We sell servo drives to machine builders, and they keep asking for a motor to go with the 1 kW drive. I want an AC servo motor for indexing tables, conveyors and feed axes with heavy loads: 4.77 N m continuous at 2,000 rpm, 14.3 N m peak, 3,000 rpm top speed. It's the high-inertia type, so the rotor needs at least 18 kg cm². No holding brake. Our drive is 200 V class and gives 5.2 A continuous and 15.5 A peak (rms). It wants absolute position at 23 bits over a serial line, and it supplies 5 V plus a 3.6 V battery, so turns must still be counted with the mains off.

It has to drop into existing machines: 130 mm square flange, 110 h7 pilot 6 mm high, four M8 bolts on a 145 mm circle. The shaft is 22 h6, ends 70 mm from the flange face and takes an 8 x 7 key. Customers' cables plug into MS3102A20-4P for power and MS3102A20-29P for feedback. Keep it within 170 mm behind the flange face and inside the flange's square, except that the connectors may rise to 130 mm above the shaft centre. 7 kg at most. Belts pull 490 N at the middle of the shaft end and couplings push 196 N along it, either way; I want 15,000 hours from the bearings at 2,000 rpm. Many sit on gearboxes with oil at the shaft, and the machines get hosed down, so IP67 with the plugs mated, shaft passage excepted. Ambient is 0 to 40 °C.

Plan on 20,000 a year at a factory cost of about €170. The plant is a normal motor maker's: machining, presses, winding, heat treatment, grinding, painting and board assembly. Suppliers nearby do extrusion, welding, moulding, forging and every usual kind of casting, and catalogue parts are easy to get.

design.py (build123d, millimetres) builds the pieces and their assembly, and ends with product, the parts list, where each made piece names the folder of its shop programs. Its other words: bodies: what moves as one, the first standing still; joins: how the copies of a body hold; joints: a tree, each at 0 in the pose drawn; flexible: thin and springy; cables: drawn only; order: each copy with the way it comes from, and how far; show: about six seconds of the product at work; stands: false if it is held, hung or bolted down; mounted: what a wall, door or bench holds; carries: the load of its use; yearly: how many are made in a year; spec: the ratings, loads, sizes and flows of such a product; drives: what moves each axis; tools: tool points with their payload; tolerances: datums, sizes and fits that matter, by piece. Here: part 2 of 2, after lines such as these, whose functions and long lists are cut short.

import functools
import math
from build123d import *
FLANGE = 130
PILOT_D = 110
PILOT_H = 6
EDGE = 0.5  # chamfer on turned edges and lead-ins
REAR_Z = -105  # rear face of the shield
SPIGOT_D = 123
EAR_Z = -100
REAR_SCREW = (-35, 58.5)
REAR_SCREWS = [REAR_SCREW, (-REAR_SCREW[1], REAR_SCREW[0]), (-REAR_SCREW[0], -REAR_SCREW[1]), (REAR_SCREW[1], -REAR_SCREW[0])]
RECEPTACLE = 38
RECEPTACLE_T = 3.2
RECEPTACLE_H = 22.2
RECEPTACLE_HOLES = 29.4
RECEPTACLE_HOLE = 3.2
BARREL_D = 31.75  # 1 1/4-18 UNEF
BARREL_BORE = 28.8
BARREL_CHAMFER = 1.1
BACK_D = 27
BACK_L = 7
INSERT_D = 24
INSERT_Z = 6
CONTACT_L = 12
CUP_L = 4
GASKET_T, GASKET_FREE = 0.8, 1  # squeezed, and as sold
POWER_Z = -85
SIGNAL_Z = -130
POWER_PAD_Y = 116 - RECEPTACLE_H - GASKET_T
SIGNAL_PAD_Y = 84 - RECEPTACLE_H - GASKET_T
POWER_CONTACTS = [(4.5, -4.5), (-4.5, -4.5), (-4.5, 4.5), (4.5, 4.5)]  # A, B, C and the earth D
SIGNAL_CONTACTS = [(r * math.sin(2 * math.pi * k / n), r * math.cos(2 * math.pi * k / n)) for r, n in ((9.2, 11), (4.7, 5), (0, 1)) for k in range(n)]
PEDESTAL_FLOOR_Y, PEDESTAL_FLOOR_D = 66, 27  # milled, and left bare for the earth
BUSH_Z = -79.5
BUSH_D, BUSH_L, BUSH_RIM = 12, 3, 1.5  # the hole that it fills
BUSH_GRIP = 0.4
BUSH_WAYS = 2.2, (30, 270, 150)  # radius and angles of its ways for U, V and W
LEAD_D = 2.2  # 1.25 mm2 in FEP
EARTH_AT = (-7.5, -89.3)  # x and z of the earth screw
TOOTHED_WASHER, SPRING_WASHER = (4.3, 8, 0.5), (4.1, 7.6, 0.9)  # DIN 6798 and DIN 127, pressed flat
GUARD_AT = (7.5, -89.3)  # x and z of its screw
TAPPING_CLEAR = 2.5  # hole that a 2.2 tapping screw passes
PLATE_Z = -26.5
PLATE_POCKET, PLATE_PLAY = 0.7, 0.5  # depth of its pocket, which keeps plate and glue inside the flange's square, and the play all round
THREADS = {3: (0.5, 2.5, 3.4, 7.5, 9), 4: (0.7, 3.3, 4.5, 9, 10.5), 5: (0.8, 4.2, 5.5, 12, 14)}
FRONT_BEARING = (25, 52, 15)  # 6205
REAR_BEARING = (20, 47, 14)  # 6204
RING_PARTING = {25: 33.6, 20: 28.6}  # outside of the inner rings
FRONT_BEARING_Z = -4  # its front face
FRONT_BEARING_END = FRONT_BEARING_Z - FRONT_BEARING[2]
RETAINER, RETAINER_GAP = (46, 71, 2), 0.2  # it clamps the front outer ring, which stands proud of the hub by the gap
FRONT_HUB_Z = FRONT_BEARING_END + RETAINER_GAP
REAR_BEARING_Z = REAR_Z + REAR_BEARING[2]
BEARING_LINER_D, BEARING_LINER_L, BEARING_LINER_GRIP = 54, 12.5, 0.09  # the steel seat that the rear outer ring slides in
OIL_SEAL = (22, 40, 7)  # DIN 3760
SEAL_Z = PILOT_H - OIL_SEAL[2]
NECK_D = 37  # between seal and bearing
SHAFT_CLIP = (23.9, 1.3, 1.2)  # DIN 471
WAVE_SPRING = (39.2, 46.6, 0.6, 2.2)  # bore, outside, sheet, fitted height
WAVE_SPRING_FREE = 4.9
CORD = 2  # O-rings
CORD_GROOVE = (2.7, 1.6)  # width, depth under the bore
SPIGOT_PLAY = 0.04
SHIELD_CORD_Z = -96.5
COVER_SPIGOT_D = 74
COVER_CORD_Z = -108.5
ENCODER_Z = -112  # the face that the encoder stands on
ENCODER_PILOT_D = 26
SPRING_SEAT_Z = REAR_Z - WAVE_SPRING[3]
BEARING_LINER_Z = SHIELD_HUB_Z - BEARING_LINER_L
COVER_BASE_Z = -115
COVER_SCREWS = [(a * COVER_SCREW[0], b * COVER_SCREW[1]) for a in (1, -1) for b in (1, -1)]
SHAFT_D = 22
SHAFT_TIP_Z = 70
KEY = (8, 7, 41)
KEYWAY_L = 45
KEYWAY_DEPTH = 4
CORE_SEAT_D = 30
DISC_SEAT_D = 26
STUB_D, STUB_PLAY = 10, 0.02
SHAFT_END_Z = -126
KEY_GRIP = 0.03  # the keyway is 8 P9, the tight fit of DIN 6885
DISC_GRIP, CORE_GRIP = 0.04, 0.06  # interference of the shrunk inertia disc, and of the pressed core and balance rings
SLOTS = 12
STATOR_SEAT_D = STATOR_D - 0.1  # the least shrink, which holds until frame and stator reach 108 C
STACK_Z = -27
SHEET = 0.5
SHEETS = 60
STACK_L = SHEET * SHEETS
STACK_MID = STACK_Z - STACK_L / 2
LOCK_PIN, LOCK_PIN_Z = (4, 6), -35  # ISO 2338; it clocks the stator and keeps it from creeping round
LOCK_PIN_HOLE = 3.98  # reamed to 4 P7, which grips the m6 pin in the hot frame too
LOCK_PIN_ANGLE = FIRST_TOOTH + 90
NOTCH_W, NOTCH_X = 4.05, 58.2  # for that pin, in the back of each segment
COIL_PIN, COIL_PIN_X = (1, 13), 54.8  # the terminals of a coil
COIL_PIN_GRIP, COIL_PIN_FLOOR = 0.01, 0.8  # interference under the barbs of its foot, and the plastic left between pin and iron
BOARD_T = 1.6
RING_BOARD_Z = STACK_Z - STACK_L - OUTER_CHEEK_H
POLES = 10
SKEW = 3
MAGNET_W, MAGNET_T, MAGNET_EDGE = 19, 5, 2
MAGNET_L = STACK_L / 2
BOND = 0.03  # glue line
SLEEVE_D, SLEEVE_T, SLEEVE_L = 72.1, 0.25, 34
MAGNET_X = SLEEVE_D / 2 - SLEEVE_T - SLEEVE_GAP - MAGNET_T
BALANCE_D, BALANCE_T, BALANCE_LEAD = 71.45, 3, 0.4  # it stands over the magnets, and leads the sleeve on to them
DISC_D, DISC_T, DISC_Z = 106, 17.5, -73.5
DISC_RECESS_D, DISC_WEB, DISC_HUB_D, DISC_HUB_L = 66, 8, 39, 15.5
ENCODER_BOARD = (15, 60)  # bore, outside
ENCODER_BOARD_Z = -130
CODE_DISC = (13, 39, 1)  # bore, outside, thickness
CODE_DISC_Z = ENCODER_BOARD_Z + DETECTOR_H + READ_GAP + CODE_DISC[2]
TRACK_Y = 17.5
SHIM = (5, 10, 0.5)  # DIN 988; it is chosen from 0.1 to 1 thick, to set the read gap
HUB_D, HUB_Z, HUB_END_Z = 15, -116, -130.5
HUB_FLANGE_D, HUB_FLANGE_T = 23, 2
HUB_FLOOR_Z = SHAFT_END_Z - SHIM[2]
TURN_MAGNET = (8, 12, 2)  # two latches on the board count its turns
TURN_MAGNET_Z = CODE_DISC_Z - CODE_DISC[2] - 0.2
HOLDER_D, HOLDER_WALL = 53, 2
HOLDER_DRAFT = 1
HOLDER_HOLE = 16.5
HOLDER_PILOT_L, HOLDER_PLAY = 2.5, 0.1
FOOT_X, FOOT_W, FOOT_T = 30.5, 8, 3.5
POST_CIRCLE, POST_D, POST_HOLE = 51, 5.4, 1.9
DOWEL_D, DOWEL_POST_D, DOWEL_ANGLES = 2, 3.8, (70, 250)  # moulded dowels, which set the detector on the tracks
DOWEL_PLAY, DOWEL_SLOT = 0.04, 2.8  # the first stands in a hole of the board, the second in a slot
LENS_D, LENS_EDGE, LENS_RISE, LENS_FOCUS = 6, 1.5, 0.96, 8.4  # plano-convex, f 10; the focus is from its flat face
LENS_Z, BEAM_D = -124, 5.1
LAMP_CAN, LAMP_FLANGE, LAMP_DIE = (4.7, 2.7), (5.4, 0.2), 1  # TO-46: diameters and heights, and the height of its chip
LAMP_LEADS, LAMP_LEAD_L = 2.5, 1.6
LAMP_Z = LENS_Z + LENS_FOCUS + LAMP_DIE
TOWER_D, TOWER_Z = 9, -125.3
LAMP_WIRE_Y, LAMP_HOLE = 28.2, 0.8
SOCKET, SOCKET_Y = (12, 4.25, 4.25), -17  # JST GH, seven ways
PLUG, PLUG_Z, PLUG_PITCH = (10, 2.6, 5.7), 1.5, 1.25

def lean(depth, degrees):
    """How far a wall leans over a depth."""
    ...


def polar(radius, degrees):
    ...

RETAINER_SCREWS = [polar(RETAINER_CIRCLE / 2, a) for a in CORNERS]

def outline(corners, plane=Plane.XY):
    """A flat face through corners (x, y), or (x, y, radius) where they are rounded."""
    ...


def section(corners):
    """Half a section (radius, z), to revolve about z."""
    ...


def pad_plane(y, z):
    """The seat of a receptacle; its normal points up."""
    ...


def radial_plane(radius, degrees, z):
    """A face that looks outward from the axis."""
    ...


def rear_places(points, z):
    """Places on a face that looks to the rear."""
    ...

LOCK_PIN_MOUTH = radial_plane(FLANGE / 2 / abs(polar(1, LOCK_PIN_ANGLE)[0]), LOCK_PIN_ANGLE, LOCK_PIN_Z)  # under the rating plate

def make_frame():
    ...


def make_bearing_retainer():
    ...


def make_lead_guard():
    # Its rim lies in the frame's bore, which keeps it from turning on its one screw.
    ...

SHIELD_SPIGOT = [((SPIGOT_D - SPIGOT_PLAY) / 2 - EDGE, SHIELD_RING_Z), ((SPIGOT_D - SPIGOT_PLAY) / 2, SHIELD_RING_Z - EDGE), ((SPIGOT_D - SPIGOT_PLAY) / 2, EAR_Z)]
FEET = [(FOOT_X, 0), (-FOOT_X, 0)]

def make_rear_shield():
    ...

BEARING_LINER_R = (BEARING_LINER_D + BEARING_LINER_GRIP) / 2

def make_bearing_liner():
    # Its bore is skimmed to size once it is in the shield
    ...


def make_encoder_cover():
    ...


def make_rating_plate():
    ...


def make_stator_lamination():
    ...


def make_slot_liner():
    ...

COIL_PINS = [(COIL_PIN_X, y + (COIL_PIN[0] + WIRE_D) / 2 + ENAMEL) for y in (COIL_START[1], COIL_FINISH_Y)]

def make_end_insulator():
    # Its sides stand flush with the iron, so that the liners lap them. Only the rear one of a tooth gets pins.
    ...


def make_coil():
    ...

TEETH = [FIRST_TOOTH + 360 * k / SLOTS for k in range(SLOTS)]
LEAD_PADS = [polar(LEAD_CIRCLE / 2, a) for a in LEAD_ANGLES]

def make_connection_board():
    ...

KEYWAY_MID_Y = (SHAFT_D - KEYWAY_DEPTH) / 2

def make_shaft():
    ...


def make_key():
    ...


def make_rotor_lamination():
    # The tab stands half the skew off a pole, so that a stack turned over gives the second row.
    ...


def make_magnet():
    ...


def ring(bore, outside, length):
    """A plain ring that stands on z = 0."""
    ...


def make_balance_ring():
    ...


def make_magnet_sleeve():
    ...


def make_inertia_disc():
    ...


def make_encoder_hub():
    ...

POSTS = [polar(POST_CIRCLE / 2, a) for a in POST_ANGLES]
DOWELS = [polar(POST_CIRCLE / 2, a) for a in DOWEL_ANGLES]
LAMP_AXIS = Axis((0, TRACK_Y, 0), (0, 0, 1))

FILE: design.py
LAMP_BORE = (LAMP_CAN[0] / 2 + 0.05, LAMP_Z - LAMP_CAN[1])  # radius and z at which the seats of lamp and lens meet


def holder_pins():
    """What is hollowed from the front: the lamp's seat, the way out for its wires, and the feet of the posts."""
    flange, step = LAMP_FLANGE[0] / 2, LAMP_Z - LAMP_FLANGE[1]
    seat = section([(0, ENCODER_Z), (flange + 0.2, ENCODER_Z), (flange + 0.1, step), (LAMP_BORE[0] + 0.04, step), LAMP_BORE, (0, LAMP_BORE[1])])
    way = outline([(-1.95, ENCODER_Z), (-1.75, ENCODER_Z - FOOT_T), (1.75, ENCODER_Z - FOOT_T), (1.95, ENCODER_Z)], Plane.XZ.offset(-TRACK_Y))
    with BuildPart() as room:
        revolve(Pos(0, TRACK_Y) * seat, LAMP_AXIS)
        extrude(way, HOLDER_D / 2 - TRACK_Y + 1, dir=(0, 1, 0))
        split(bisect_by=Plane((0, HOLDER_D / 2 + 1, ENCODER_Z), z_dir=(0, *polar(1, -5))), keep=Keep.BOTTOM)  # its end leans where the mould shuts on it
        with Locations(*[(x, y, ENCODER_Z) for x, y in POSTS]):
            Cone(1.1, 1.3, 8.5, align=(Align.CENTER, Align.CENTER, Align.MAX))
    return room.part


def make_encoder_holder():
    floor, top, outer, pilot = ENCODER_Z - HOLDER_WALL, ENCODER_BOARD_Z, HOLDER_D / 2, (ENCODER_PILOT_D - HOLDER_PLAY) / 2
    slope, nose = lean(floor - top, HOLDER_DRAFT), ENCODER_Z + HOLDER_PILOT_L
    with BuildPart() as holder:
        # dust cup with its pilot
        revolve(section([
            (HOLDER_HOLE / 2, ENCODER_Z), (pilot - 1.4, ENCODER_Z), (pilot - 1.3, nose), (pilot - 0.3, nose), (pilot, nose - 0.5), (pilot, ENCODER_Z), (outer, ENCODER_Z),
            (outer - slope, top), (outer - HOLDER_WALL + slope, top), (outer - HOLDER_WALL, floor, EDGE), (HOLDER_HOLE / 2 + 0.1, floor)]), Axis.Z)
        with BuildSketch(Plane.XY.offset(ENCODER_Z)):
            with Locations(*[(x * (1 - 1 / FOOT_X), y) for x, y in FEET]):
                RectangleRounded(FOOT_W + 2, FOOT_W, 2)
        extrude(amount=-FOOT_T, taper=HOLDER_DRAFT)
        # posts for the board's screws and dowels, and the lamp's tower
        for places, size, end in ((POSTS, POST_D, top), (DOWELS, DOWEL_POST_D, top), ([(0, TRACK_Y)], TOWER_D, TOWER_Z)):
            with BuildSketch(Plane.XY.offset(ENCODER_Z)):
                with Locations(*places):
                    Circle(size / 2)
            extrude(amount=end - ENCODER_Z, taper=HOLDER_DRAFT)
        with BuildSketch(Plane.XY.offset(top)):
            with Locations(*DOWELS):
                Circle(DOWEL_D / 2)
        extrude(amount=-BOARD_T - EDGE)
        chamfer(holder.edges().group_by(Axis.Z)[0], 0.4)
        # seat of the lens, and the way of the light to it
        lens = LENS_D / 2 + BOND
        revolve(Pos(0, TRACK_Y) * section([(0, TOWER_Z), (lens + 0.3, TOWER_Z), (lens, TOWER_Z + 0.3), (lens, LENS_Z), (BEAM_D / 2, LENS_Z), LAMP_BORE, (0, LAMP_BORE[1])]), LAMP_AXIS, mode=Mode.SUBTRACT)
        with Locations(*rear_places(POSTS, top)):
            Cone(POST_HOLE / 2 - 0.08, POST_HOLE / 2, 6.5, align=(Align.CENTER, Align.CENTER, Align.MAX), mode=Mode.SUBTRACT)
        with Locations(*[(x, y, ENCODER_Z - FOOT_T / 2) for x, y in FEET]):
            Cone(THREADS[3][2] / 2 + 0.06, THREADS[3][2] / 2, FOOT_T, mode=Mode.SUBTRACT)
        add(holder_pins(), mode=Mode.SUBTRACT)
    return holder.part


LAMP_PADS = [(way * LAMP_LEADS / 2, LAMP_WIRE_Y) for way in (1, -1)]
DOWEL_HOLES = [(-x, y) for x, y in DOWELS]


def make_encoder_board():
    # It lies turned over about y, with the side of its parts to the rear.
    with BuildPart() as board:
        with BuildSketch():
            Circle(ENCODER_BOARD[1] / 2)
            Circle(ENCODER_BOARD[0] / 2, mode=Mode.SUBTRACT)
            with Locations(*POSTS):
                Circle(TAPPING_CLEAR / 2, mode=Mode.SUBTRACT)
            with Locations(DOWEL_HOLES[0]):
                Circle((DOWEL_D + DOWEL_PLAY) / 2, mode=Mode.SUBTRACT)
            with Locations(DOWEL_HOLES[1]):
                SlotOverall(DOWEL_SLOT, DOWEL_D + DOWEL_PLAY, rotation=-DOWEL_ANGLES[1], mode=Mode.SUBTRACT)
            with Locations(*LAMP_PADS):
                Circle(LAMP_HOLE / 2, mode=Mode.SUBTRACT)
        extrude(amount=BOARD_T)
    return board.part


# ---------------------------------------------------------------- bought parts

def make_code_disc():
    return ring(*CODE_DISC)


def make_lamp():
    can, flange = LAMP_CAN[0] / 2, LAMP_FLANGE[0] / 2
    with BuildPart() as lamp:
        revolve(section([(0, 0), (flange, 0), (flange, LAMP_FLANGE[1]), (can, LAMP_FLANGE[1]), (can, LAMP_CAN[1], 0.3), (0, LAMP_CAN[1])]), Axis.Z)
        with Locations((0, 0, -LAMP_LEAD_L / 2)):
            with GridLocations(LAMP_LEADS, 0, 2, 1):
                Cylinder(0.25, LAMP_LEAD_L)
    return lamp.part


def make_lens():
    rim = LENS_D / 2
    with BuildPart() as lens:
        with BuildSketch(Plane.XZ):
            with BuildLine():
                Polyline((0, LENS_EDGE + LENS_RISE), (0, 0), (rim, 0), (rim, LENS_EDGE))
                TangentArc((0, LENS_EDGE + LENS_RISE), (rim, LENS_EDGE), tangent=(1, 0))
            make_face()
        revolve(axis=Axis.Z)
    return lens.part


def make_pin(size, length, bevel):
    with BuildPart() as pin:
        Cylinder(size / 2, length, align=(Align.CENTER, Align.CENTER, Align.MIN))
        chamfer(pin.edges().filter_by(GeomType.CIRCLE), bevel)
    return pin.part


def make_board_socket():
    with BuildPart() as socket:
        Box(*SOCKET, align=(Align.CENTER, Align.CENTER, Align.MIN))
        with Locations((0, 0, PLUG_Z)):
            Box(PLUG[0] + 0.1, PLUG[1] + 0.1, PLUG[2], align=(Align.CENTER, Align.CENTER, Align.MIN), mode=Mode.SUBTRACT)
        with Locations((0, SOCKET[1] / 2, PLUG_Z + 1.2)):
            Box(3.4, SOCKET[1], 1.1, mode=Mode.SUBTRACT)  # window for the plug's latch
    return socket.part


def make_harness_plug():
    with BuildPart() as plug:
        Box(*PLUG, align=(Align.CENTER, Align.CENTER, Align.MIN))
        extrude(outline([(PLUG[1] / 2, 0.7), (PLUG[1] / 2 + 0.4, 1.5), (PLUG[1] / 2 + 0.4, 1.7), (PLUG[1] / 2, 1.7)], Plane.YZ), 1.5, both=True)
    return plug.part


def make_receptacle_shell():
    barrel = BARREL_D / 2
    with BuildPart() as shell:
        with BuildSketch():
            Rectangle(RECEPTACLE, RECEPTACLE)
            Circle(INSERT_D / 2, mode=Mode.SUBTRACT)
            with GridLocations(RECEPTACLE_HOLES, RECEPTACLE_HOLES, 2, 2):
                Circle(RECEPTACLE_HOLE / 2, mode=Mode.SUBTRACT)
        extrude(amount=RECEPTACLE_T)
        revolve(section([(INSERT_D / 2, -BACK_L), (BACK_D / 2, -BACK_L), (BACK_D / 2, 0), (barrel, 0), (barrel, RECEPTACLE_H - BARREL_CHAMFER), (barrel - BARREL_CHAMFER, RECEPTACLE_H),
                         (BARREL_BORE / 2, RECEPTACLE_H), (BARREL_BORE / 2, RECEPTACLE_T), (INSERT_D / 2, RECEPTACLE_T)]), Axis.Z)
    return shell.part


def make_insert(contacts, size):
    with BuildPart() as insert:
        revolve(section([(0, -BACK_L), (INSERT_D / 2, -BACK_L), (INSERT_D / 2, RECEPTACLE_T), (BARREL_BORE / 2, RECEPTACLE_T), (BARREL_BORE / 2, INSERT_Z), (0, INSERT_Z)]), Axis.Z)
        with Locations(*contacts):
            Hole(size / 2)
    return insert.part


def make_contact(size):
    with BuildPart() as contact:
        cup = size / 2 + 0.4
        revolve(section([(0, -BACK_L - CUP_L), (cup, -BACK_L - CUP_L), (cup, -BACK_L), (size / 2, -BACK_L), (size / 2, INSERT_Z + CONTACT_L, 0.4 * size), (0, INSERT_Z + CONTACT_L)]), Axis.Z)
    return contact.part


def make_receptacle_gasket():
    with BuildPart() as gasket:
        with BuildSketch():
            Rectangle(RECEPTACLE, RECEPTACLE)
            Circle(BARREL_D / 2, mode=Mode.SUBTRACT)
            with GridLocations(RECEPTACLE_HOLES, RECEPTACLE_HOLES, 2, 2):
                Circle(THREADS[3][2] / 2, mode=Mode.SUBTRACT)
        extrude(amount=GASKET_FREE / 2, both=True)
    return gasket.part


BUSH_HOLES = [polar(BUSH_WAYS[0], a) for a in BUSH_WAYS[1]]


def make_lead_bush():
    # Squeezed in its hole, it closes on the three leads.
    body, rim = (BUSH_D + BUSH_GRIP) / 2, BUSH_D / 2 + BUSH_RIM
    with BuildPart() as bush:
        revolve(section([(0, -BUSH_L), (body - EDGE, -BUSH_L), (body, 1 - BUSH_L), (body, 0), (rim, 0), (rim, BUSH_RIM, EDGE), (0, BUSH_RIM)]), Axis.Z)
        with Locations(*BUSH_HOLES):
            Hole(LEAD_D / 2)
    return bush.part


TAG, TAG_BEND, TAG_RISE = (4.3, 8, 0.75), 5.5, 45  # hole, ring and sheet; where and how far its neck is bent up
TAG_NECK, TAG_BARREL = 2, (3.3, 4.8)
TAG_TAIL = Location((TAG_BEND, 0, 0), (0, -TAG_RISE, 0))


def make_earth_tag():
    barrel, length = TAG_BARREL
    with BuildPart() as tag:
        with BuildSketch():
            Circle(TAG[1] / 2)
            Rectangle(TAG_BEND, barrel, align=(Align.MIN, Align.CENTER))
            Circle(TAG[0] / 2, mode=Mode.SUBTRACT)
        extrude(amount=TAG[2])
        with BuildSketch(Plane(TAG_TAIL)):
            Rectangle(TAG_NECK + EDGE, barrel, align=(Align.MIN, Align.CENTER))
        extrude(amount=TAG[2])
        with BuildSketch(Plane(TAG_TAIL * Location((TAG_NECK, 0, barrel / 2 + 0.1), (0, 90, 0)))):
            Circle(barrel / 2)
            Circle(barrel / 2 - TAG[2], mode=Mode.SUBTRACT)
        extrude(amount=length)
    return tag.part


def make_toothed_washer():
    with BuildPart() as washer:
        add(ring(*TOOTHED_WASHER))
        with PolarLocations(TOOTHED_WASHER[1] / 2, 11):
            Box(1.8, 0.5, 2, mode=Mode.SUBTRACT)
    return washer.part


def make_spring_washer():
    with BuildPart() as washer:
        add(ring(*SPRING_WASHER))
        Box(SPRING_WASHER[1], 0.4, 2, align=(Align.MAX, Align.CENTER, Align.CENTER), mode=Mode.SUBTRACT)
    return washer.part


BALL_PLAY = 0.04


def ball_track(bearing, play):
    bore, outside, width = bearing
    with BuildPart() as track:
        with Locations((0, 0, width / 2)):
            Torus((bore + outside) / 4, 0.15 * (outside - bore) + play)
    return track.part


def make_inner_ring(bearing):
    bore, _, width = bearing
    with BuildPart() as inner:
        add(ring(bore, RING_PARTING[bore], width))
        fillet(inner.edges().filter_by(GeomType.CIRCLE).group_by(SortBy.RADIUS)[0], 1)
        add(ball_track(bearing, BALL_PLAY), mode=Mode.SUBTRACT)
    return inner.part


def make_outer_ring(bearing):
    bore, outside, width = bearing
    with BuildPart() as outer:
        add(ring(RING_PARTING[bore] + 0.2, outside, width))
        fillet(outer.edges().filter_by(GeomType.CIRCLE).group_by(SortBy.RADIUS)[-1], 1)
        add(ball_track(bearing, 0))
    return outer.part


def make_oil_seal():
    # Its back lies on z = 0, toward the dry motor; the sprung lip faces out, to the oil of the machine.
    r, h, w = OIL_SEAL[0] / 2, (OIL_SEAL[1] - OIL_SEAL[0]) / 2, OIL_SEAL[2]
    case = [(0.93, 0), (1, 0.1), (1, 0.9), (0.93, 1), (0.76, 1), (0.72, 0.95), (0.72, 0.28)]
    lips = [(0.3, 0.28), (0.25, 0.42), (0.3, 0.56), (0.4, 0.6), (0.4, 0.72), (0.3, 0.76), (0.36, 0.8), (0.36, 0.88), (0.3, 0.95), (0.23, 0.95), (0, 0.72), (0.33, 0)]
    with BuildPart() as seal:
        revolve(section([(r + a * h, b * w) for a, b in case] + [(r + a * w, b * w) for a, b in lips]), Axis.Z)
    return seal.part


def make_wave_spring():
    bore, outside, sheet, height = WAVE_SPRING
    wave = (height - sheet) / 2
    rims = [Edge.make_spline([(*polar(size / 2, a), wave + wave * math.cos(math.radians(3 * a))) for a in range(0, 360, 10)], periodic=True) for size in (bore, outside)]
    with BuildPart() as spring:
        extrude(Face.make_surface_from_curves(*rims), amount=sheet, dir=(0, 0, 1))
    return spring.part


def make_shaft_circlip():
    inner, width, lug, gap = SHAFT_CLIP[0] / 2, 3, 4.4, 4.2
    with BuildPart() as clip:
        with BuildSketch():
            with Locations((0, 0.2 * width)):
                Circle(inner + 0.8 * width)
            Rectangle(gap + 8, inner + lug, align=(Align.CENTER, Align.MAX))
            Circle(inner + lug, mode=Mode.INTERSECT)
            Circle(inner, mode=Mode.SUBTRACT)
            Rectangle(gap, 2 * inner, align=(Align.CENTER, Align.MAX), mode=Mode.SUBTRACT)
            with Locations(*[(way * (gap / 2 + 2), -inner - 1.8) for way in (1, -1)]):
                Circle(1, mode=Mode.SUBTRACT)
        extrude(amount=SHAFT_CLIP[2])
    return clip.part


def make_o_ring(bore):
    with BuildPart() as cord:
        Torus((bore + CORD) / 2, CORD / 2)
    return cord.part


def make_cap_screw(size, length, head, key):
    with BuildPart() as screw:
        revolve(section([(0, -length), (0.38 * size, -length), (size / 2, 0.12 * size - length), (size / 2, 0), (head / 2, 0), (head / 2, 0.9 * size), (head / 2 - 0.08 * size, size), (0, size)]), Axis.Z)
        with BuildSketch(Plane.XY.offset(size)):
            RegularPolygon(key / 2, 6, major_radius=False)
        extrude(amount=-0.55 * size, mode=Mode.SUBTRACT)
    return screw.part


def make_button_screw(size, length, head, height, key):
    with BuildPart() as screw:
        with BuildSketch(Plane.XZ):
            with BuildLine():
                Polyline((0.2 * head, height), (0, height), (0, -length), (0.38 * size, -length), (size / 2, 0.12 * size - length), (size / 2, 0), (head / 2, 0), (head / 2, 0.15 * height))
                RadiusArc((head / 2, 0.15 * height), (0.2 * head, height), -0.6 * head)
            make_face()
        revolve(axis=Axis.Z)
        with BuildSketch(Plane.XY.offset(height)):
            RegularPolygon(key / 2, 6, major_radius=False)
        extrude(amount=-0.65 * height, mode=Mode.SUBTRACT)
    return screw.part


def make_pan_screw(size, length, head, height):
    with BuildPart() as screw:
        revolve(section([(0, -length), (0.38 * size, -length), (size / 2, 0.12 * size - length), (size / 2, 0), (head / 2, 0), (head / 2, height, 0.15 * head), (0, height)]), Axis.Z)
        with BuildSketch(Plane.XY.offset(height)):
            Rectangle(0.55 * head, 0.12 * head)
            Rectangle(0.12 * head, 0.55 * head)
        extrude(amount=-0.6 * height, mode=Mode.SUBTRACT)
    return screw.part


# ---------------------------------------------------------------- assembly

MOTOR = Location(Plane((0, 0, FLANGE / 2), x_dir=(0, 1, 0), z_dir=(1, 0, 0)))  # lying on its lower land, shaft toward +x
SEGMENTS = [MOTOR * Rot(0, 0, a) * Pos(0, 0, STACK_MID) for a in TEETH]
# The magnets are alike, and are magnetised on the rotor, north and south in turn.
MAGNET_PLACES = [(STACK_MID + row * MAGNET_L / 2, 90 + row * SKEW / 2 + 360 * k / POLES) for row in (1, -1) for k in range(POLES)]
PADS = [MOTOR * pad_plane(y, z).location for y, z in ((POWER_PAD_Y, POWER_Z), (SIGNAL_PAD_Y, SIGNAL_Z))]
POWER, SIGNAL = (pad * Pos(0, 0, GASKET_T) for pad in PADS)
RECEPTACLE_SCREWS = [seat * Pos(0, 0, RECEPTACLE_T) * hole for seat in (POWER, SIGNAL) for hole in GridLocations(RECEPTACLE_HOLES, RECEPTACLE_HOLES, 2, 2).locations]
EARTH, GUARD_SCREW = (MOTOR * pad_plane(PEDESTAL_FLOOR_Y, z).location * Pos(x, 0) for x, z in (EARTH_AT, GUARD_AT))
TAG_AT = EARTH * Pos(0, 0, TOOTHED_WASHER[2])
BOARD = MOTOR * Location((0, 0, ENCODER_BOARD_Z), (0, 180, 0))
SOCKET_AT = BOARD * Pos(0, SOCKET_Y, BOARD_T)
REAR_WASHER, COVER_WASHER = (5.3, 10, 1), (4.3, 8, 0.5)
TURNED_OVER = Rot(0, 180, 0)


def along(z):
    return MOTOR * Pos(0, 0, z)


if __name__ == "__main__":
    stator_lamination, rotor_lamination, liner, insulator, coil = make_stator_lamination(), make_rotor_lamination(), make_slot_liner(), make_end_insulator(), make_coil()
    magnet, balance_ring, shell, gasket = make_magnet(), make_balance_ring(), make_receptacle_shell(), make_receptacle_gasket()
    power_contact, signal_contact = make_contact(2.4), make_contact(1.6)
    m5, m4, m3, tapping = make_cap_screw(5, 16, 8.5, 4), make_cap_screw(4, 18, 7, 3), make_pan_screw(3, 10, 5.6, 2.4), make_pan_screw(2.2, 6.5, 4.2, 1.8)
    rear_washer, cover_washer, coil_pin, button = ring(*REAR_WASHER), ring(*COVER_WASHER), make_pin(*COIL_PIN, 0.3), make_button_screw(3, 8, 5.7, 1.65, 2)
    assembly = Compound(children=[
        MOTOR * make_frame(),  # Frame-1
        MOTOR * make_rear_shield(),  # Rear shield-1
        MOTOR * make_bearing_liner(),  # Bearing liner-1
        MOTOR * make_encoder_cover(),  # Encoder cover-1
        MOTOR * Location((PLATE_POCKET - FLANGE / 2, 0, PLATE_Z), (0, -90, 0)) * make_rating_plate(),  # Rating plate-1
        *[at * Pos(0, 0, STACK_L / 2 - SHEET * (k + 1)) * stator_lamination for at in SEGMENTS for k in range(SHEETS)],  # Stator lamination
        *[at * Rot(side, 0, 0) * liner for at in SEGMENTS for side in (0, 180)],  # Slot liner
        *[at * Rot(side, 0, 0) * Pos(0, 0, STACK_L / 2) * insulator for at in SEGMENTS for side in (0, 180)],  # End insulator
        *[at * coil for at in SEGMENTS],  # Coil
        *[at * Location((x, y, -STACK_L / 2 - COIL_PIN_FLOOR), (180, 0, 0)) * coil_pin for at in SEGMENTS for x, y in COIL_PINS],  # Coil pin
        along(RING_BOARD_Z - BOARD_T) * make_connection_board(),  # Connection board-1
        MOTOR * radial_plane(NOTCH_X + 0.1, LOCK_PIN_ANGLE, LOCK_PIN_Z).location * make_pin(*LOCK_PIN, 0.4),  # Lock pin-1
        MOTOR * make_lead_guard(),  # Lead guard-1
        GUARD_SCREW * make_pan_screw(2.2, 10, 4.2, 1.8),  # Guard screw-1
        MOTOR * make_shaft(),  # Shaft-1
        MOTOR * pad_plane(SHAFT_D / 2 - KEYWAY_DEPTH, SHAFT_TIP_Z - KEY[2] / 2).location * make_key(),  # Key-1
        *[along(STACK_Z - SHEET * (k + 0.5)) * Rot(0, 180 * (k >= SHEETS / 2), 0) * rotor_lamination for k in range(SHEETS)],  # Rotor lamination
        *[along(z) * Rot(0, 0, angle) * Pos(MAGNET_X, 0) * magnet for z, angle in MAGNET_PLACES],  # Magnet
        *[along(z) * balance_ring for z in (STACK_Z, STACK_Z - STACK_L - BALANCE_T)],  # Balance ring
        along(STACK_MID - SLEEVE_L / 2) * make_magnet_sleeve(),  # Magnet sleeve-1
        along(DISC_Z) * make_inertia_disc(),  # Inertia disc-1
        along(FRONT_BEARING_END) * make_inner_ring(FRONT_BEARING),  # Front bearing inner ring-1
        along(FRONT_BEARING_END) * make_outer_ring(FRONT_BEARING),  # Front bearing outer ring-1
        along(REAR_Z) * make_inner_ring(REAR_BEARING),  # Rear bearing inner ring-1
        along(REAR_Z) * make_outer_ring(REAR_BEARING),  # Rear bearing outer ring-1
        along(FRONT_BEARING_END - RETAINER[2]) * make_bearing_retainer(),  # Bearing retainer-1
        *[MOTOR * at * button for at in rear_places(RETAINER_SCREWS, FRONT_BEARING_END - RETAINER[2])],  # Retainer screw, thread lock
        along(FRONT_BEARING_Z) * make_shaft_circlip(),  # Shaft circlip-1
        along(SPRING_SEAT_Z) * make_wave_spring(),  # Wave spring-1
        along(SEAL_Z) * make_oil_seal(),  # Oil seal-1
        along(SHIELD_CORD_Z) * make_o_ring(SPIGOT_D - 2 * CORD),  # Shield O-ring-1
        along(COVER_CORD_Z) * make_o_ring(COVER_SPIGOT_D - 2 * CORD),  # Cover O-ring-1
        *[MOTOR * at * rear_washer for at in rear_places(REAR_SCREWS, REAR_Z)],  # Rear washer
        *[MOTOR * at * m5 for at in rear_places(REAR_SCREWS, REAR_Z - REAR_WASHER[2])],  # Rear screw, thread lock
        *[MOTOR * at * cover_washer for at in rear_places(COVER_SCREWS, COVER_BASE_Z)],  # Cover washer
        *[MOTOR * at * m4 for at in rear_places(COVER_SCREWS, COVER_BASE_Z - COVER_WASHER[2])],  # Cover screw, thread lock
        MOTOR * make_encoder_holder(),  # Encoder holder-1
        *[MOTOR * at * m3 for at in rear_places(FEET, ENCODER_Z - FOOT_T)],  # Holder screw, thread lock
        MOTOR * Location((0, TRACK_Y, LAMP_Z), (0, 180, 0)) * make_lamp(),  # Encoder lamp-1
        MOTOR * Location((0, TRACK_Y, LENS_Z), (0, 180, 0)) * make_lens(),  # Encoder lens-1
        MOTOR * make_encoder_hub(),  # Encoder hub-1
        along(HUB_FLOOR_Z) * ring(*SHIM),  # Hub shim-1
        along(CODE_DISC_Z - CODE_DISC[2]) * make_code_disc(),  # Encoder code disc-1
        along(HUB_END_Z) * TURNED_OVER * m3,  # Hub screw, thread lock-1
        along(TURN_MAGNET_Z - TURN_MAGNET[2]) * ring(*TURN_MAGNET),  # Turn magnet-1
        BOARD * make_encoder_board(),  # Encoder board-1

        *[MOTOR * at * tapping for at in rear_places(POSTS, ENCODER_BOARD_Z - BOARD_T)],  # Board screw
        SOCKET_AT * make_board_socket(),  # Board socket-1
        SOCKET_AT * Pos(0, 0, PLUG_Z) * make_harness_plug(),  # Harness plug-1
        MOTOR * pad_plane(PEDESTAL_FLOOR_Y, BUSH_Z).location * make_lead_bush(),  # Lead bush-1
        EARTH * make_toothed_washer(),  # Toothed washer-1
        TAG_AT * make_earth_tag(),  # Earth tag-1
        TAG_AT * Pos(0, 0, TAG[2]) * make_spring_washer(),  # Spring washer-1
        TAG_AT * Pos(0, 0, TAG[2] + SPRING_WASHER[2]) * make_pan_screw(4, 8, 8, 3.1),  # Earth screw-1
        *[pad * Pos(0, 0, GASKET_T / 2) * gasket for pad in PADS],  # Receptacle gasket
        POWER * shell,  # Power receptacle shell-1
        POWER * make_insert(POWER_CONTACTS, 2.4),  # Power receptacle insert-1
        *[POWER * Pos(x, y) * power_contact for x, y in POWER_CONTACTS],  # Power contact
        SIGNAL * shell,  # Encoder receptacle shell-1
        SIGNAL * make_insert(SIGNAL_CONTACTS, 1.6),  # Encoder receptacle insert-1
        *[SIGNAL * Pos(x, y) * signal_contact for x, y in SIGNAL_CONTACTS],  # Encoder contact
        *[at * m3 for at in RECEPTACLE_SCREWS],  # Receptacle screw, thread lock
    ])


# ---------------------------------------------------------------- product

def copies(name, count, first=1):
    return [f"{name}-{k}" for k in range(first, first + count)]


def spot(x, y, z):
    """A point of the motor's frame, in the product's."""
    return [z, x, y + FLANGE / 2]


def cable(size, colour, *points):
    return {"d": size, "finish": f"{colour} plastic", "through": [["stator", spot(*at), [way[2], way[0], way[1]]] for at, way in points]}


def put(names, way, travel):
    return {"put": [names] if isinstance(names, str) else names, "from": way, "travel": travel}


def made(folder, material, finish):
    return {"folder": folder, "material": material, "finish": finish}


def bought(name, material, finish, grams, **more):
    return {"bought": name, "material": material, "finish": finish, "grams": grams, **more}


FRONT, REAR, TOP = [1, 0, 0], [-1, 0, 0], [0, 0, 1]
UP, BACK = (0, 1, 0), (0, 0, -1)
PAINT = "#ecece4 paint"
STACKS = [copies("Stator lamination", SHEETS, 1 + SHEETS * k) for k in range(SLOTS)]
CORE, MAGNETS = copies("Rotor lamination", SHEETS), copies("Magnet", 2 * POLES)
POWER_PLUG = ["Power receptacle shell-1", "Power receptacle insert-1", *copies("Power contact", len(POWER_CONTACTS))]
SIGNAL_PLUG = ["Encoder receptacle shell-1", "Encoder receptacle insert-1", *copies("Encoder contact", len(SIGNAL_CONTACTS))]
POWER_NAME = "box receptacle MS3102A20-4P, 4 contacts, 250 V 23 A"
SIGNAL_NAME = "box receptacle MS3102A20-29P, 17 contacts, 13 A"
FRONT_BEARING_NAME, REAR_BEARING_NAME = "ball bearing 6205-2RS C3, 25 x 52 x 15", "ball bearing 6204-2RS C3, 20 x 47 x 14"
PACKS = {"front pack": CORE[:SHEETS // 2], "rear pack": CORE[SHEETS // 2:]}


# Each run of a lead is a Bezier curve: its reach at the start, its guides, and its reach at the end.
# From the board, through the guard, to the bush
LEAD_RISES = [(4.5, (13.5, 56.5, -81), (6, 54, -82.5), 5), (1.7, (-1, 56.5, -74), 4.2), (5, (-16, 57.5, -80), (-7.5, 53, -83.5), 6)]
# Above the pedestal's floor the four leads lie twisted, about 60 mm each, so that the receptacle lifts out to be soldered
LEAD_LOOPS = [(16, (-5, 26, 10), (-45, -12, -5), (10, -26, 1), 13), (20, (40, 19, 10), (-36, 33, 13), (-19, -12, 3), 10),
              (29, (24, 1, 13), (14, 20, 5), (-6, 17, 6), 9), (17, (-17, -4, 45), (-24, -8, -16), (-4, 23, 15), 17)]
# The harness lies in an S behind the board, about 130 mm long, so that the cover comes off before the plug does
HARNESS_WAY = FilletPolyline((0, SOCKET_Y + 5.5), (0, -3.5), (19, -3.5), (19, 11.5), (-19, 11.5), (-19, 26.5), (0, 26.5), (0, 34.5), radius=7.4)


def laid(curve, count):
    """Places and directions along a curve."""
    return [(tuple(curve @ (k / count)), tuple(curve % (k / count))) for k in range(count + 1)]


def lead_run(start, way, shape, end, arrival):
    out, *guides, home = shape
    return Bezier(start, Vector(start) + Vector(way) * out, *guides, Vector(end) - Vector(arrival) * home, end)


def lead_loop(k, start, way):
    cup = (*POWER_CONTACTS[k], POWER_PAD_Y + GASKET_T - BACK_L - CUP_L - PEDESTAL_FLOOR_Y)
    return laid(pad_plane(PEDESTAL_FLOOR_Y, POWER_Z).location * lead_run(start, way, LEAD_LOOPS[k], cup, (0, 0, 1)), 12)


def phase_lead(k, colour):
    x, y = BUSH_HOLES[k]
    rise = lead_run((*LEAD_PADS[k], RING_BOARD_Z - BOARD_T), BACK, LEAD_RISES[k], (x, PEDESTAL_FLOOR_Y - BUSH_L + EDGE, BUSH_Z - y), UP)
    return cable(LEAD_D, colour, *laid(rise, 6), *lead_loop(k, (x, y + POWER_Z - BUSH_Z, BUSH_RIM), (0, 0, 1)))


def earth_lead():
    mouth = Pos(EARTH_AT[0], POWER_Z - EARTH_AT[1], TOOTHED_WASHER[2]) * TAG_TAIL * Pos(TAG_NECK + TAG_BARREL[1], 0, TAG_BARREL[0] / 2)
    return cable(LEAD_D, "green", *lead_loop(3, tuple(mouth.position), mouth.x_axis.direction))


def harness_wire(k, contact, colour):
    side, plug, cups = PLUG_PITCH * (3 - k), ENCODER_BOARD_Z - BOARD_T - PLUG_Z - PLUG[2], SIGNAL_PAD_Y + GASKET_T - BACK_L - CUP_L
    flat = [((x + side * v, y - side * u, plug - 5.5), (u, v, 0)) for (x, y, _), (u, v, _) in laid(HARNESS_WAY, 18)]
    return cable(0.9, colour, ((side, SOCKET_Y, plug), BACK), *flat, ((contact[0], cups, SIGNAL_Z - contact[1]), UP))


def lamp_wire(pad, colour):
    x, y = pad
    foot = LAMP_Z + LAMP_LEAD_L - 0.4
    return cable(0.7, colour, ((x, TRACK_Y + 0.3, foot), UP), ((x, y - 2.8, foot), UP), ((x, y, foot - 2.8), BACK), ((x, y, ENCODER_BOARD_Z), BACK))


def segment_steps(k):
    return {"group": f"segment {k + 1}", "steps": [
        *[put(sheet, REAR, 5) for sheet in STACKS[k]],
        *[put(liner, REAR, 2 * STACK_L) for liner in copies("Slot liner", 2, 2 * k + 1)],
        *[put(end, way, 10) for end, way in zip(copies("End insulator", 2, 2 * k + 1), (FRONT, REAR))],
        put(copies("Coil pin", 2, 2 * k + 1), REAR, 15),
        {"put": [f"Coil-{k + 1}"], "in_place": "wound"}]}


def fit(diameter, z, size, **more):
    """A round face about the shaft's axis; it is picked on the side away from keyways and receptacles."""
    return {"at": [0, -diameter / 2, z], "size": size, **more}


def level(radius, z, place):
    """A plane face across the shaft's axis."""
    return {"at": [0, -radius, z], "place": place}


def drawing(datums, *features):
    return {"general": "ISO 2768-mK", "datums": [[0, -radius, z] for radius, z in datums], "features": list(features)}


product = {
    "name": "AC servo motor, 1 kW",
    "yearly": 20000,
    "pieces": {
        "Frame": made("frame", "aluminium A356", PAINT),
        "Rear shield": made("rear_shield", "aluminium A380", PAINT),
        "Bearing liner": made("bearing_liner", "steel C45", "bright steel"),
        "Bearing retainer": made("bearing_retainer", "structural steel S355", "zinc steel"),
        "Lead guard": made("lead_guard", "PBT-GF30 V0", "black plastic"),
        "Encoder cover": made("encoder_cover", "aluminium A380", PAINT),
        "Rating plate": made("rating_plate", "aluminium 5052-H32", "aluminium"),
        "Stator lamination": made("stator_lamination", "electrical steel M400-50A", "steel"),
        "Slot liner": {**made("slot_liner", "PET", "#f0e6c8 plastic"), "flexible": True},
        "End insulator": made("end_insulator", "PBT-GF30 V0", "#e6d3a3 plastic"),
        "Coil": {**made("coil", "copper", "copper"), "flexible": True},  # soft wire while it is wound, and stiff once varnished
        "Connection board": made("connection_board", "FR4", "green plastic"),
        "Shaft": made("shaft", "steel C45", "bright steel"),
        "Key": made("key", "steel C45", "bright steel"),
        "Rotor lamination": made("rotor_lamination", "electrical steel M400-50A", "steel"),
        "Balance ring": made("balance_ring", "aluminium 5052-H32", "aluminium"),
        "Magnet sleeve": made("magnet_sleeve", "stainless steel 304", "stainless steel"),
        "Inertia disc": made("inertia_disc", "steel C45", "blackened steel"),
        "Encoder hub": made("encoder_hub", "aluminium 6061-T6", "aluminium"),
        "Encoder holder": made("encoder_holder", "PBT-GF30 V0", "black plastic"),
        "Encoder board": made("encoder_board", "FR4", "green plastic"),
        "Magnet": bought(f"neodymium loaf magnet N48SH {MAGNET_W} x {MAGNET_L:g} x {MAGNET_T}, nickel plated", "neodymium", "nickel", 8.6),
        "Coil pin": bought("terminal pin 1 x 13, pointed, with a barbed foot, tinned brass", "brass, tinned", "tinned", 0.09),
        "Lock pin": {"bought": "ISO2338 4x6"},
        "Front bearing inner ring": bought(FRONT_BEARING_NAME, "bearing steel 100Cr6", "bright steel", 45),
        "Front bearing outer ring": bought(FRONT_BEARING_NAME, "bearing steel 100Cr6", "bright steel", 83),
        "Rear bearing inner ring": bought(REAR_BEARING_NAME, "bearing steel 100Cr6", "bright steel", 36),
        "Rear bearing outer ring": bought(REAR_BEARING_NAME, "bearing steel 100Cr6", "bright steel", 70),
        "Retainer screw, thread lock": {"bought": "ISO7380 M3x8"},
        "Shaft circlip": bought("shaft circlip DIN 471 25 x 1.2, groove 23.9 x 1.3", "spring steel", "blackened spring steel", 1.8, flexible=True),
        "Wave spring": bought(f"wave spring washer for bearing 6204, 46.6 x 39.2 x 0.6, free height {WAVE_SPRING_FREE}, 140 N at {WAVE_SPRING[3]}", "spring steel", "bright steel", 2.3, flexible=True),
        "Oil seal": bought("rotary shaft seal 22 x 40 x 7, type A, nbr", "rubber", "black rubber", 13),
        "Shield O-ring": {"bought": "ORING 119x2"},
        "Cover O-ring": {"bought": "ORING 70x2"},
        "Rear washer": {"bought": "ISO7089 M5"},
        "Rear screw, thread lock": {"bought": "ISO4762 M5x16", "finish": "zinc steel"},
        "Cover washer": bought("small washer ISO 7092 M4, 4.3 x 8 x 0.5", "steel", "zinc steel", 0.14),
        "Cover screw, thread lock": {"bought": "ISO4762 M4x18", "finish": "zinc steel"},
        "Holder screw, thread lock": {"bought": "ISO7045 M3x10"},
        "Hub screw, thread lock": {"bought": "ISO7045 M3x10"},
        "Receptacle screw, thread lock": {"bought": "ISO7045 M3x10", "finish": "zinc steel"},
        "Earth screw": {"bought": "ISO7045 M4x8"},
        "Toothed washer": bought("toothed lock washer M4, DIN 6798 A, 4.3 x 8 x 0.5", "spring steel", "zinc steel", 0.13),
        "Spring washer": bought("spring lock washer M4, DIN 127 B, 4.1 x 7.6 x 0.9", "spring steel", "zinc steel", 0.22),
        "Guard screw": {"bought": "TAPPING 2.2x10"},
        "Board screw": {"bought": "TAPPING 2.2x6.5"},
        "Encoder lamp": bought("infrared LED, point source in TO-46, 850 nm, 1.5 V 50 mA", "steel", "gold", 0.25),
        "Encoder lens": bought("singlet lens 6 mm, plano-convex, f 10 mm, glass", "glass", "clear glass", 0.14),
        "Encoder code disc": bought("glass code disc 39 x 13 x 1, three chrome nonius tracks, 1024 lines", "glass", "clear", 2.7),
        "Hub shim": bought("shim ring 5 x 10 x 0.5, steel, DIN 988", "steel", "bright steel", 0.23),
        "Turn magnet": bought("ring magnet 12 x 8 x 2, magnetised across, neodymium N35SH", "neodymium", "nickel", 0.94),
        "Board socket": bought("JST GH header BM07B-GHS-TBT, 7 ways, 1 A", "PA6", "white plastic", 0.3),
        "Harness plug": bought("JST GH plug GHR-07V-S, 7 ways, 1 A", "PA6", "white plastic", 0.2),
        "Lead bush": bought("flanged grommet for a 12 hole, three ways of 2.2, silicone", "silicone", "black rubber", 0.7),
        "Earth tag": bought("bare ring terminal 1.25 mm2, M4, crimped, neck bent up 45 deg", "copper, tinned", "tinned", 0.56),
        "Receptacle gasket": bought("flange gasket for shell size 20, 1 mm, nbr", "rubber", "black rubber", 0.8),
        "Power receptacle shell": bought(POWER_NAME, "aluminium", PAINT, 18),
        "Power receptacle insert": bought(POWER_NAME, "bakelite", "#f2f2ec plastic", 10),
        "Power contact": bought(POWER_NAME, "brass", "silver", 1.2),
        "Encoder receptacle shell": bought(SIGNAL_NAME, "aluminium", PAINT, 18),
        "Encoder receptacle insert": bought(SIGNAL_NAME, "bakelite", "#f2f2ec plastic", 10),
        "Encoder contact": bought(SIGNAL_NAME, "brass", "silver", 0.6),
    },
    "bodies": {
        "stator": ["Frame-1"],
        "rotor": ["Shaft-1", "Key-1", *CORE, *MAGNETS, *copies("Balance ring", 2), "Magnet sleeve-1", "Inertia disc-1", "Front bearing inner ring-1", "Rear bearing inner ring-1",
                  "Shaft circlip-1", "Encoder hub-1", "Hub shim-1", "Encoder code disc-1", "Turn magnet-1", "Hub screw, thread lock-1"],
    },
    "joins": [
        # The laminations carry a bonding varnish.
        *[[a, b, "glue"] for stack in (*STACKS, CORE) for a, b in zip(stack, stack[1:])],
        *[[a[SHEETS // 2], b[SHEETS // 2], "weld"] for a, b in zip(STACKS, STACKS[1:] + STACKS[:1])],
        [STACKS[0][SHEETS // 2], "Frame-1", "press"],
        ["Lock pin-1", "Frame-1", "press"],
        # The glue of coils, liners and insulators is the varnish that the wound stator is dipped in
        *[[f"End insulator-{2 * k + 1 + end}", STACKS[k][-end], "glue"] for k in range(SLOTS) for end in (0, 1)],
        *[[f"Coil-{k // 2 + 1}", f"Slot liner-{k + 1}", "glue"] for k in range(2 * SLOTS)],
        *[[f"Coil-{k // 2 + 1}", f"End insulator-{k + 1}", "glue"] for k in range(2 * SLOTS)],
        *[[f"Coil pin-{k + 1}", f"End insulator-{k // 2 * 2 + 2}", "press"] for k in range(2 * SLOTS)],
        *[[f"Coil pin-{k + 1}", other, "solder"] for k in range(2 * SLOTS) for other in (f"Coil-{k // 2 + 1}", "Connection board-1")],
        # The inertia disc and the rear bearing go on warm, and shrink tight; the others are pressed cold
        *[[piece, "Shaft-1", "press"] for piece in (*CORE, *copies("Balance ring", 2), "Inertia disc-1", "Front bearing inner ring-1", "Rear bearing inner ring-1")],
        # One adhesive bonds core, magnets, rings and sleeve. Each magnet's main bond is its back on the core
        *[[end, sheet, "glue"] for end, sheet in zip(copies("Balance ring", 2), (CORE[0], CORE[-1]))],
        *[[magnet, f"Balance ring-{k // POLES + 1}", "glue"] for k, magnet in enumerate(MAGNETS)],
        *[["Magnet sleeve-1", end, "glue"] for end in copies("Balance ring", 2)],
        ["Key-1", "Shaft-1", "press"],  # it is tapped in, and held by its two flanks alone
        ["Front bearing outer ring-1", "Frame-1", "press"],
        ["Bearing liner-1", "Rear shield-1", "press"],
        ["Oil seal-1", "Frame-1", "press"],
        ["Lead bush-1", "Frame-1", "press"],
        ["Rating plate-1", "Frame-1", "glue"],
        ["Encoder lamp-1", "Encoder holder-1", "glue"],
        ["Encoder lens-1", "Encoder holder-1", "glue"],
        ["Encoder code disc-1", "Encoder hub-1", "glue"],
        ["Turn magnet-1", "Encoder hub-1", "glue"],
        ["Board socket-1", "Encoder board-1", "solder"],
        ["Harness plug-1", "Board socket-1", "snap"],
    ],
    "joints": [{"name": "shaft", "type": "hinge", "on": "stator", "moves": "rotor", "at": spot(0, 0, 0), "axis": FRONT}],
    "drives": [{"joint": "shaft", "by": ["Coil-1", "Magnet sleeve-1"], "rated": 4.77, "peak": 14.3, "speed": 3000 * 6, "brake": False}],
    "tools": [{"on": "Shaft-1", "at": spot(0, 0, SHAFT_TIP_Z / 2), "payload_kg": 50}],
    # Power rail: three phases of up to 200 V from the drive in its cabinet, 5.2 A rated and 15.5 A peak. Contacts A, B and C reach the
    #   connection board by three leads of 1.25 mm2, and the board joins the coils in a star. Contact D earths the frame at the tag.
    # Encoder rail: 5 V, 0.15 A from the drive, with the data pair, the 3.6 V battery pair and the shield, by seven wires to the board's socket.
    #   It feeds detector, interpolator, memory and lamp (25 mA, by two wires), and the board makes 3.3 V for its line driver. A second regulator
    #   makes 3 V, from the 5 V or else from the battery, for the controller and the two latches that count turns while the drive is off.
    # There is no brake or fan; the stop circuit is the drive's, and cuts the power rail.
    "cables": [
        *[phase_lead(*lead) for lead in enumerate(("red", "white", "black"))],
        earth_lead(),
        *[harness_wire(k, SIGNAL_CONTACTS[contact], colour) for k, (contact, colour) in enumerate(zip((3, 2, 1, 0, 10, 9, 8), ("red", "black", "blue", "purple", "orange", "brown", "green")))],
        *[lamp_wire(*wire) for wire in zip(LAMP_PADS, ("red", "black"))],
    ],
    "order": [
        {"put": ["Frame-1"]},
        put("Lock pin-1", [0, *polar(1, LOCK_PIN_ANGLE)], 12),
        *[segment_steps(k) for k in range(SLOTS)],
        {"group": "wound stator", "steps": [*[put(f"@segment {k + 1}", REAR, 70) for k in range(SLOTS)], put("Connection board-1", REAR, 15)]},
        # The frame is heated to 180 C for the stator, and has cooled before anything else goes in.
        put("@wound stator", REAR, 100),
        put(["Front bearing outer ring-1", "Front bearing inner ring-1"], REAR, 110),
        put("Bearing retainer-1", REAR, 95),
        put(copies("Retainer screw, thread lock", 4), REAR, 100),
        put("Lead bush-1", TOP, 40),
        put("Lead guard-1", REAR, 40),
        put("Guard screw-1", TOP, 40),
        *[{"group": name, "steps": [put(sheet, REAR, 5) for sheet in pack]} for name, pack in PACKS.items()],
        {"group": "magnet rotor", "steps": [
            {"put": ["Shaft-1"]},
            *[put(piece, REAR, 105) for piece in ("Balance ring-1", "@front pack", "@rear pack")],
            *[put(magnet, [0, *polar(1, angle)], 15) for magnet, (_, angle) in zip(MAGNETS, MAGNET_PLACES)],
            put("Balance ring-2", REAR, 105),
            put("Magnet sleeve-1", FRONT, 135),
            put("Inertia disc-1", REAR, 105),
            put(["Rear bearing inner ring-1", "Rear bearing outer ring-1"], REAR, 40)]},
        put("@magnet rotor", REAR, 185),
        put("Shaft circlip-1", FRONT, 85),
        put("Oil seal-1", FRONT, 80),  # back first, with its lip greased
        # Both O-rings go in with silicone grease, so that shield and cover come off by hand.
        {"group": "shield", "steps": [{"put": ["Rear shield-1"]}, put("Bearing liner-1", FRONT, 20), put("Wave spring-1", FRONT, 25), put("Shield O-ring-1", FRONT, 15), put("Cover O-ring-1", REAR, 15)]},
        put("@shield", REAR, 40),
        put(copies("Rear washer", 4), REAR, 20),
        put(copies("Rear screw, thread lock", 4), REAR, 30),
        *[put(piece, TOP, 40) for piece in ("Toothed washer-1", "Earth tag-1", "Spring washer-1", "Earth screw-1")],
        put("Receptacle gasket-1", TOP, 10),
        put(POWER_PLUG, TOP, 25),
        put(copies("Receptacle screw, thread lock", 4), TOP, 35),
        {"group": "lamp holder", "steps": [{"put": ["Encoder holder-1"]}, put("Encoder lamp-1", FRONT, 20), put("Encoder lens-1", REAR, 12)]},
        put("@lamp holder", REAR, 25),
        put(copies("Holder screw, thread lock", 2), REAR, 30),
        # The shaft's end is gauged from the holder's rim, and the shim is chosen for a read gap within 0.05.
        {"group": "shimmed hub", "steps": [{"put": ["Encoder hub-1"]}, put("Hub shim-1", FRONT, 15)]},
        put("@shimmed hub", REAR, 25),
        put("Hub screw, thread lock-1", REAR, 20),
        # The disc is nudged on the turning shaft until its tracks run true within 0.005, and its adhesive is then cured by light.
        put("Encoder code disc-1", REAR, 10),
        put("Turn magnet-1", REAR, 10),
        {"group": "electronics", "steps": [{"put": ["Encoder board-1"]}, put("Board socket-1", REAR, 10)]},
        put("@electronics", REAR, 15),
        put(copies("Board screw", 3), REAR, 15),
        put("Harness plug-1", REAR, 12),
        {"group": "cover", "steps": [{"put": ["Encoder cover-1"]}, put("Receptacle gasket-2", TOP, 10), put(SIGNAL_PLUG, TOP, 25), put(copies("Receptacle screw, thread lock", 4, 5), TOP, 35)]},
        put("@cover", REAR, 50),
        put(copies("Cover washer", 4), REAR, 45),
        put(copies("Cover screw, thread lock", 4), REAR, 60),
        put("Key-1", TOP, 15),
        put("Rating plate-1", [0, -1, 0], 10),
    ],
    "show": [{"move": {"shaft": 90}, "seconds": 0.7}, {"move": {"shaft": -180}, "seconds": 1.1}, {"move": {"shaft": 0}, "seconds": 0.8}, {"move": {"shaft": 1440}, "seconds": 3.4, "steady": True}],
    "carries": [{"on": ["Shaft-1"], "newtons": 490}],
    "tolerances": {
        "Frame": drawing(
            [(PILOT_D / 2 + 5, 0), (PILOT_D / 2, PILOT_H / 2)],
            fit(PILOT_D, PILOT_H / 2, "h7"),
            fit(OIL_SEAL[1], SEAL_Z + 3, "H8", position=0.05),
            fit(FRONT_BEARING[1], FRONT_BEARING_END + 5, [-0.015, 0.004], position=0.03, ra=0.8),  # K6
            fit(STATOR_SEAT_D, STACK_MID, [-0.035, 0], position=0.04),
            fit(SPIGOT_D, SHIELD_CORD_Z, "H7", position=0.04),
            level(NECK_D / 2 + 4, FRONT_BEARING_Z, 0.02),
            level(FRONT_BEARING[1] / 2 + 2.5, FRONT_HUB_Z, 0.02),
            {"at": [REAR_SCREW[0] + 3.4, REAR_SCREW[1], EAR_Z], "place": 0.05},
            {"at": list(LOCK_PIN_MOUTH.from_local_coords((0, 0, -3))), "d": LOCK_PIN_HOLE, "size": "H7"}),
        "Rear shield": {"general": "ISO 2768-mK", "datums": [[REAR_SCREW[0] + 3.4, REAR_SCREW[1], EAR_Z], [0, -SHIELD_SPIGOT[1][0], EAR_Z + 1]], "features": [
            fit(SPIGOT_D - SPIGOT_PLAY, EAR_Z + 1, [0, 0.025]),
            fit(BEARING_LINER_D, REAR_Z + 5, "H7", position=0.03),
            fit(COVER_SPIGOT_D - SPIGOT_PLAY, REAR_Z - 1, [0, 0.03], position=0.05),
            fit(ENCODER_PILOT_D, ENCODER_Z + 2, "H7", position=0.04),
            *[fit(size - 2 * CORD_GROOVE[1], z, "h9") for size, z in ((SPIGOT_D, SHIELD_CORD_Z), (COVER_SPIGOT_D, COVER_CORD_Z))],
            level(HOLDER_D / 2 - 5, ENCODER_Z, 0.05),
            level(WAVE_SPRING[0] / 2, SPRING_SEAT_Z, 0.1)]},
        "Bearing liner": drawing(
            [(BEARING_LINER_R - 2, BEARING_LINER_Z), (BEARING_LINER_R, REAR_Z + 5)],
            fit(2 * BEARING_LINER_R, REAR_Z + 5, [0, 0.02]),
            fit(REAR_BEARING[1], REAR_Z + 5, "H6", position=0.02, ra=0.8)),
        "Encoder cover": drawing([(COVER_SPIGOT_D / 2 + 3, REAR_Z), (COVER_SPIGOT_D / 2, COVER_CORD_Z)], fit(COVER_SPIGOT_D, COVER_CORD_Z, "H8")),
        "Shaft": drawing(
            [(FRONT_BEARING[0] / 2 + 2, FRONT_BEARING_END), (FRONT_BEARING[0] / 2, FRONT_BEARING_END + 7), (REAR_BEARING[0] / 2, REAR_Z + 7)],
            fit(SHAFT_D, SHAFT_TIP_Z / 2, "h6", position=0.02, ra=0.4),
            *[fit(bearing[0], z + 7, [0, 0.011], ra=0.4) for bearing, z in ((FRONT_BEARING, FRONT_BEARING_END), (REAR_BEARING, REAR_Z))],  # up to the top of k5
            fit(CORE_SEAT_D + CORE_GRIP, STACK_MID, [0, 0.016], position=0.02),
            fit(DISC_SEAT_D + DISC_GRIP, DISC_Z - DISC_WEB, [0, 0.013], position=0.02),
            fit(STUB_D - STUB_PLAY, SHAFT_END_Z + 5, [0, 0.009], position=0.02),
            level(STUB_D / 2 - 1.5, SHAFT_END_Z, 0.05),
            level(REAR_BEARING[0] / 2 + 1.5, REAR_BEARING_Z, 0.05),
            level((SHAFT_CLIP[0] + FRONT_BEARING[0]) / 4, FRONT_BEARING_Z + SHAFT_CLIP[1], 0.05),  # the flank that the circlip bears on
            # The keyway's width is gauged at its round end; the key is of drawn key steel, DIN 6880 h9.
            {"at": [0, KEYWAY_MID_Y, SHAFT_TIP_Z - KEYWAY_L], "size": [-0.021, 0.015]},  # 8 P9
            *[{"at": [way * (KEY[0] - KEY_GRIP) / 2, KEYWAY_MID_Y, SHAFT_TIP_Z - KEY[2] / 2], "place": 0.02} for way in (1, -1)]),
        "Inertia disc": drawing([(DISC_HUB_D / 2, 0), (DISC_SEAT_D / 2, -DISC_WEB)], fit(DISC_SEAT_D, -DISC_WEB, "H7"), fit(DISC_D, -DISC_T / 4, "h11", position=0.05)),
        "Balance ring": drawing([(CORE_SEAT_D, 0), (CORE_SEAT_D / 2, 1)], fit(CORE_SEAT_D, 1, "H7"), fit(BALANCE_D, 1, [-0.08, 0.08])),
        "Rotor lamination": {"features": [fit(CORE_SEAT_D, 0, [-0.03, 0.04])]},
        "Magnet sleeve": {"features": [fit(SLEEVE_D - 2 * SLEEVE_T, SLEEVE_L / 2, [-0.05, 0.1])]},
        "Encoder hub": drawing(
            [(STUB_D / 2 - 1.5, HUB_FLOOR_Z), (STUB_D / 2, HUB_Z - 5)],
            fit(STUB_D, HUB_Z - 5, "H7"),
            level(HUB_FLANGE_D / 2 - 2, CODE_DISC_Z, 0.02)),
        "Encoder holder": drawing(
            [(HOLDER_D / 2 - 5, ENCODER_Z), ((ENCODER_PILOT_D - HOLDER_PLAY) / 2, ENCODER_Z + 1)],
            fit(ENCODER_PILOT_D - HOLDER_PLAY, ENCODER_Z + 1, [-0.07, 0.08])),
    },
    "stands": False,
    "mounted": ["Frame-1"],
    "spec": {
        "size": [220, 130, 181], "grams": 6100, "volts": 200, "watts": 1000, "rpm": 3000,
        "ip": 67,  # with both plugs mated, and apart from the shaft's passage
        "mates": [["Frame-1", "PCD 145"]],
        "loads": [{"on": "Shaft-1", "newtons": 196, "way": REAR, "at": spot(0, 0, SHAFT_TIP_Z)}, {"joint": "shaft", "newton_metres": 14.3}],
    },
}
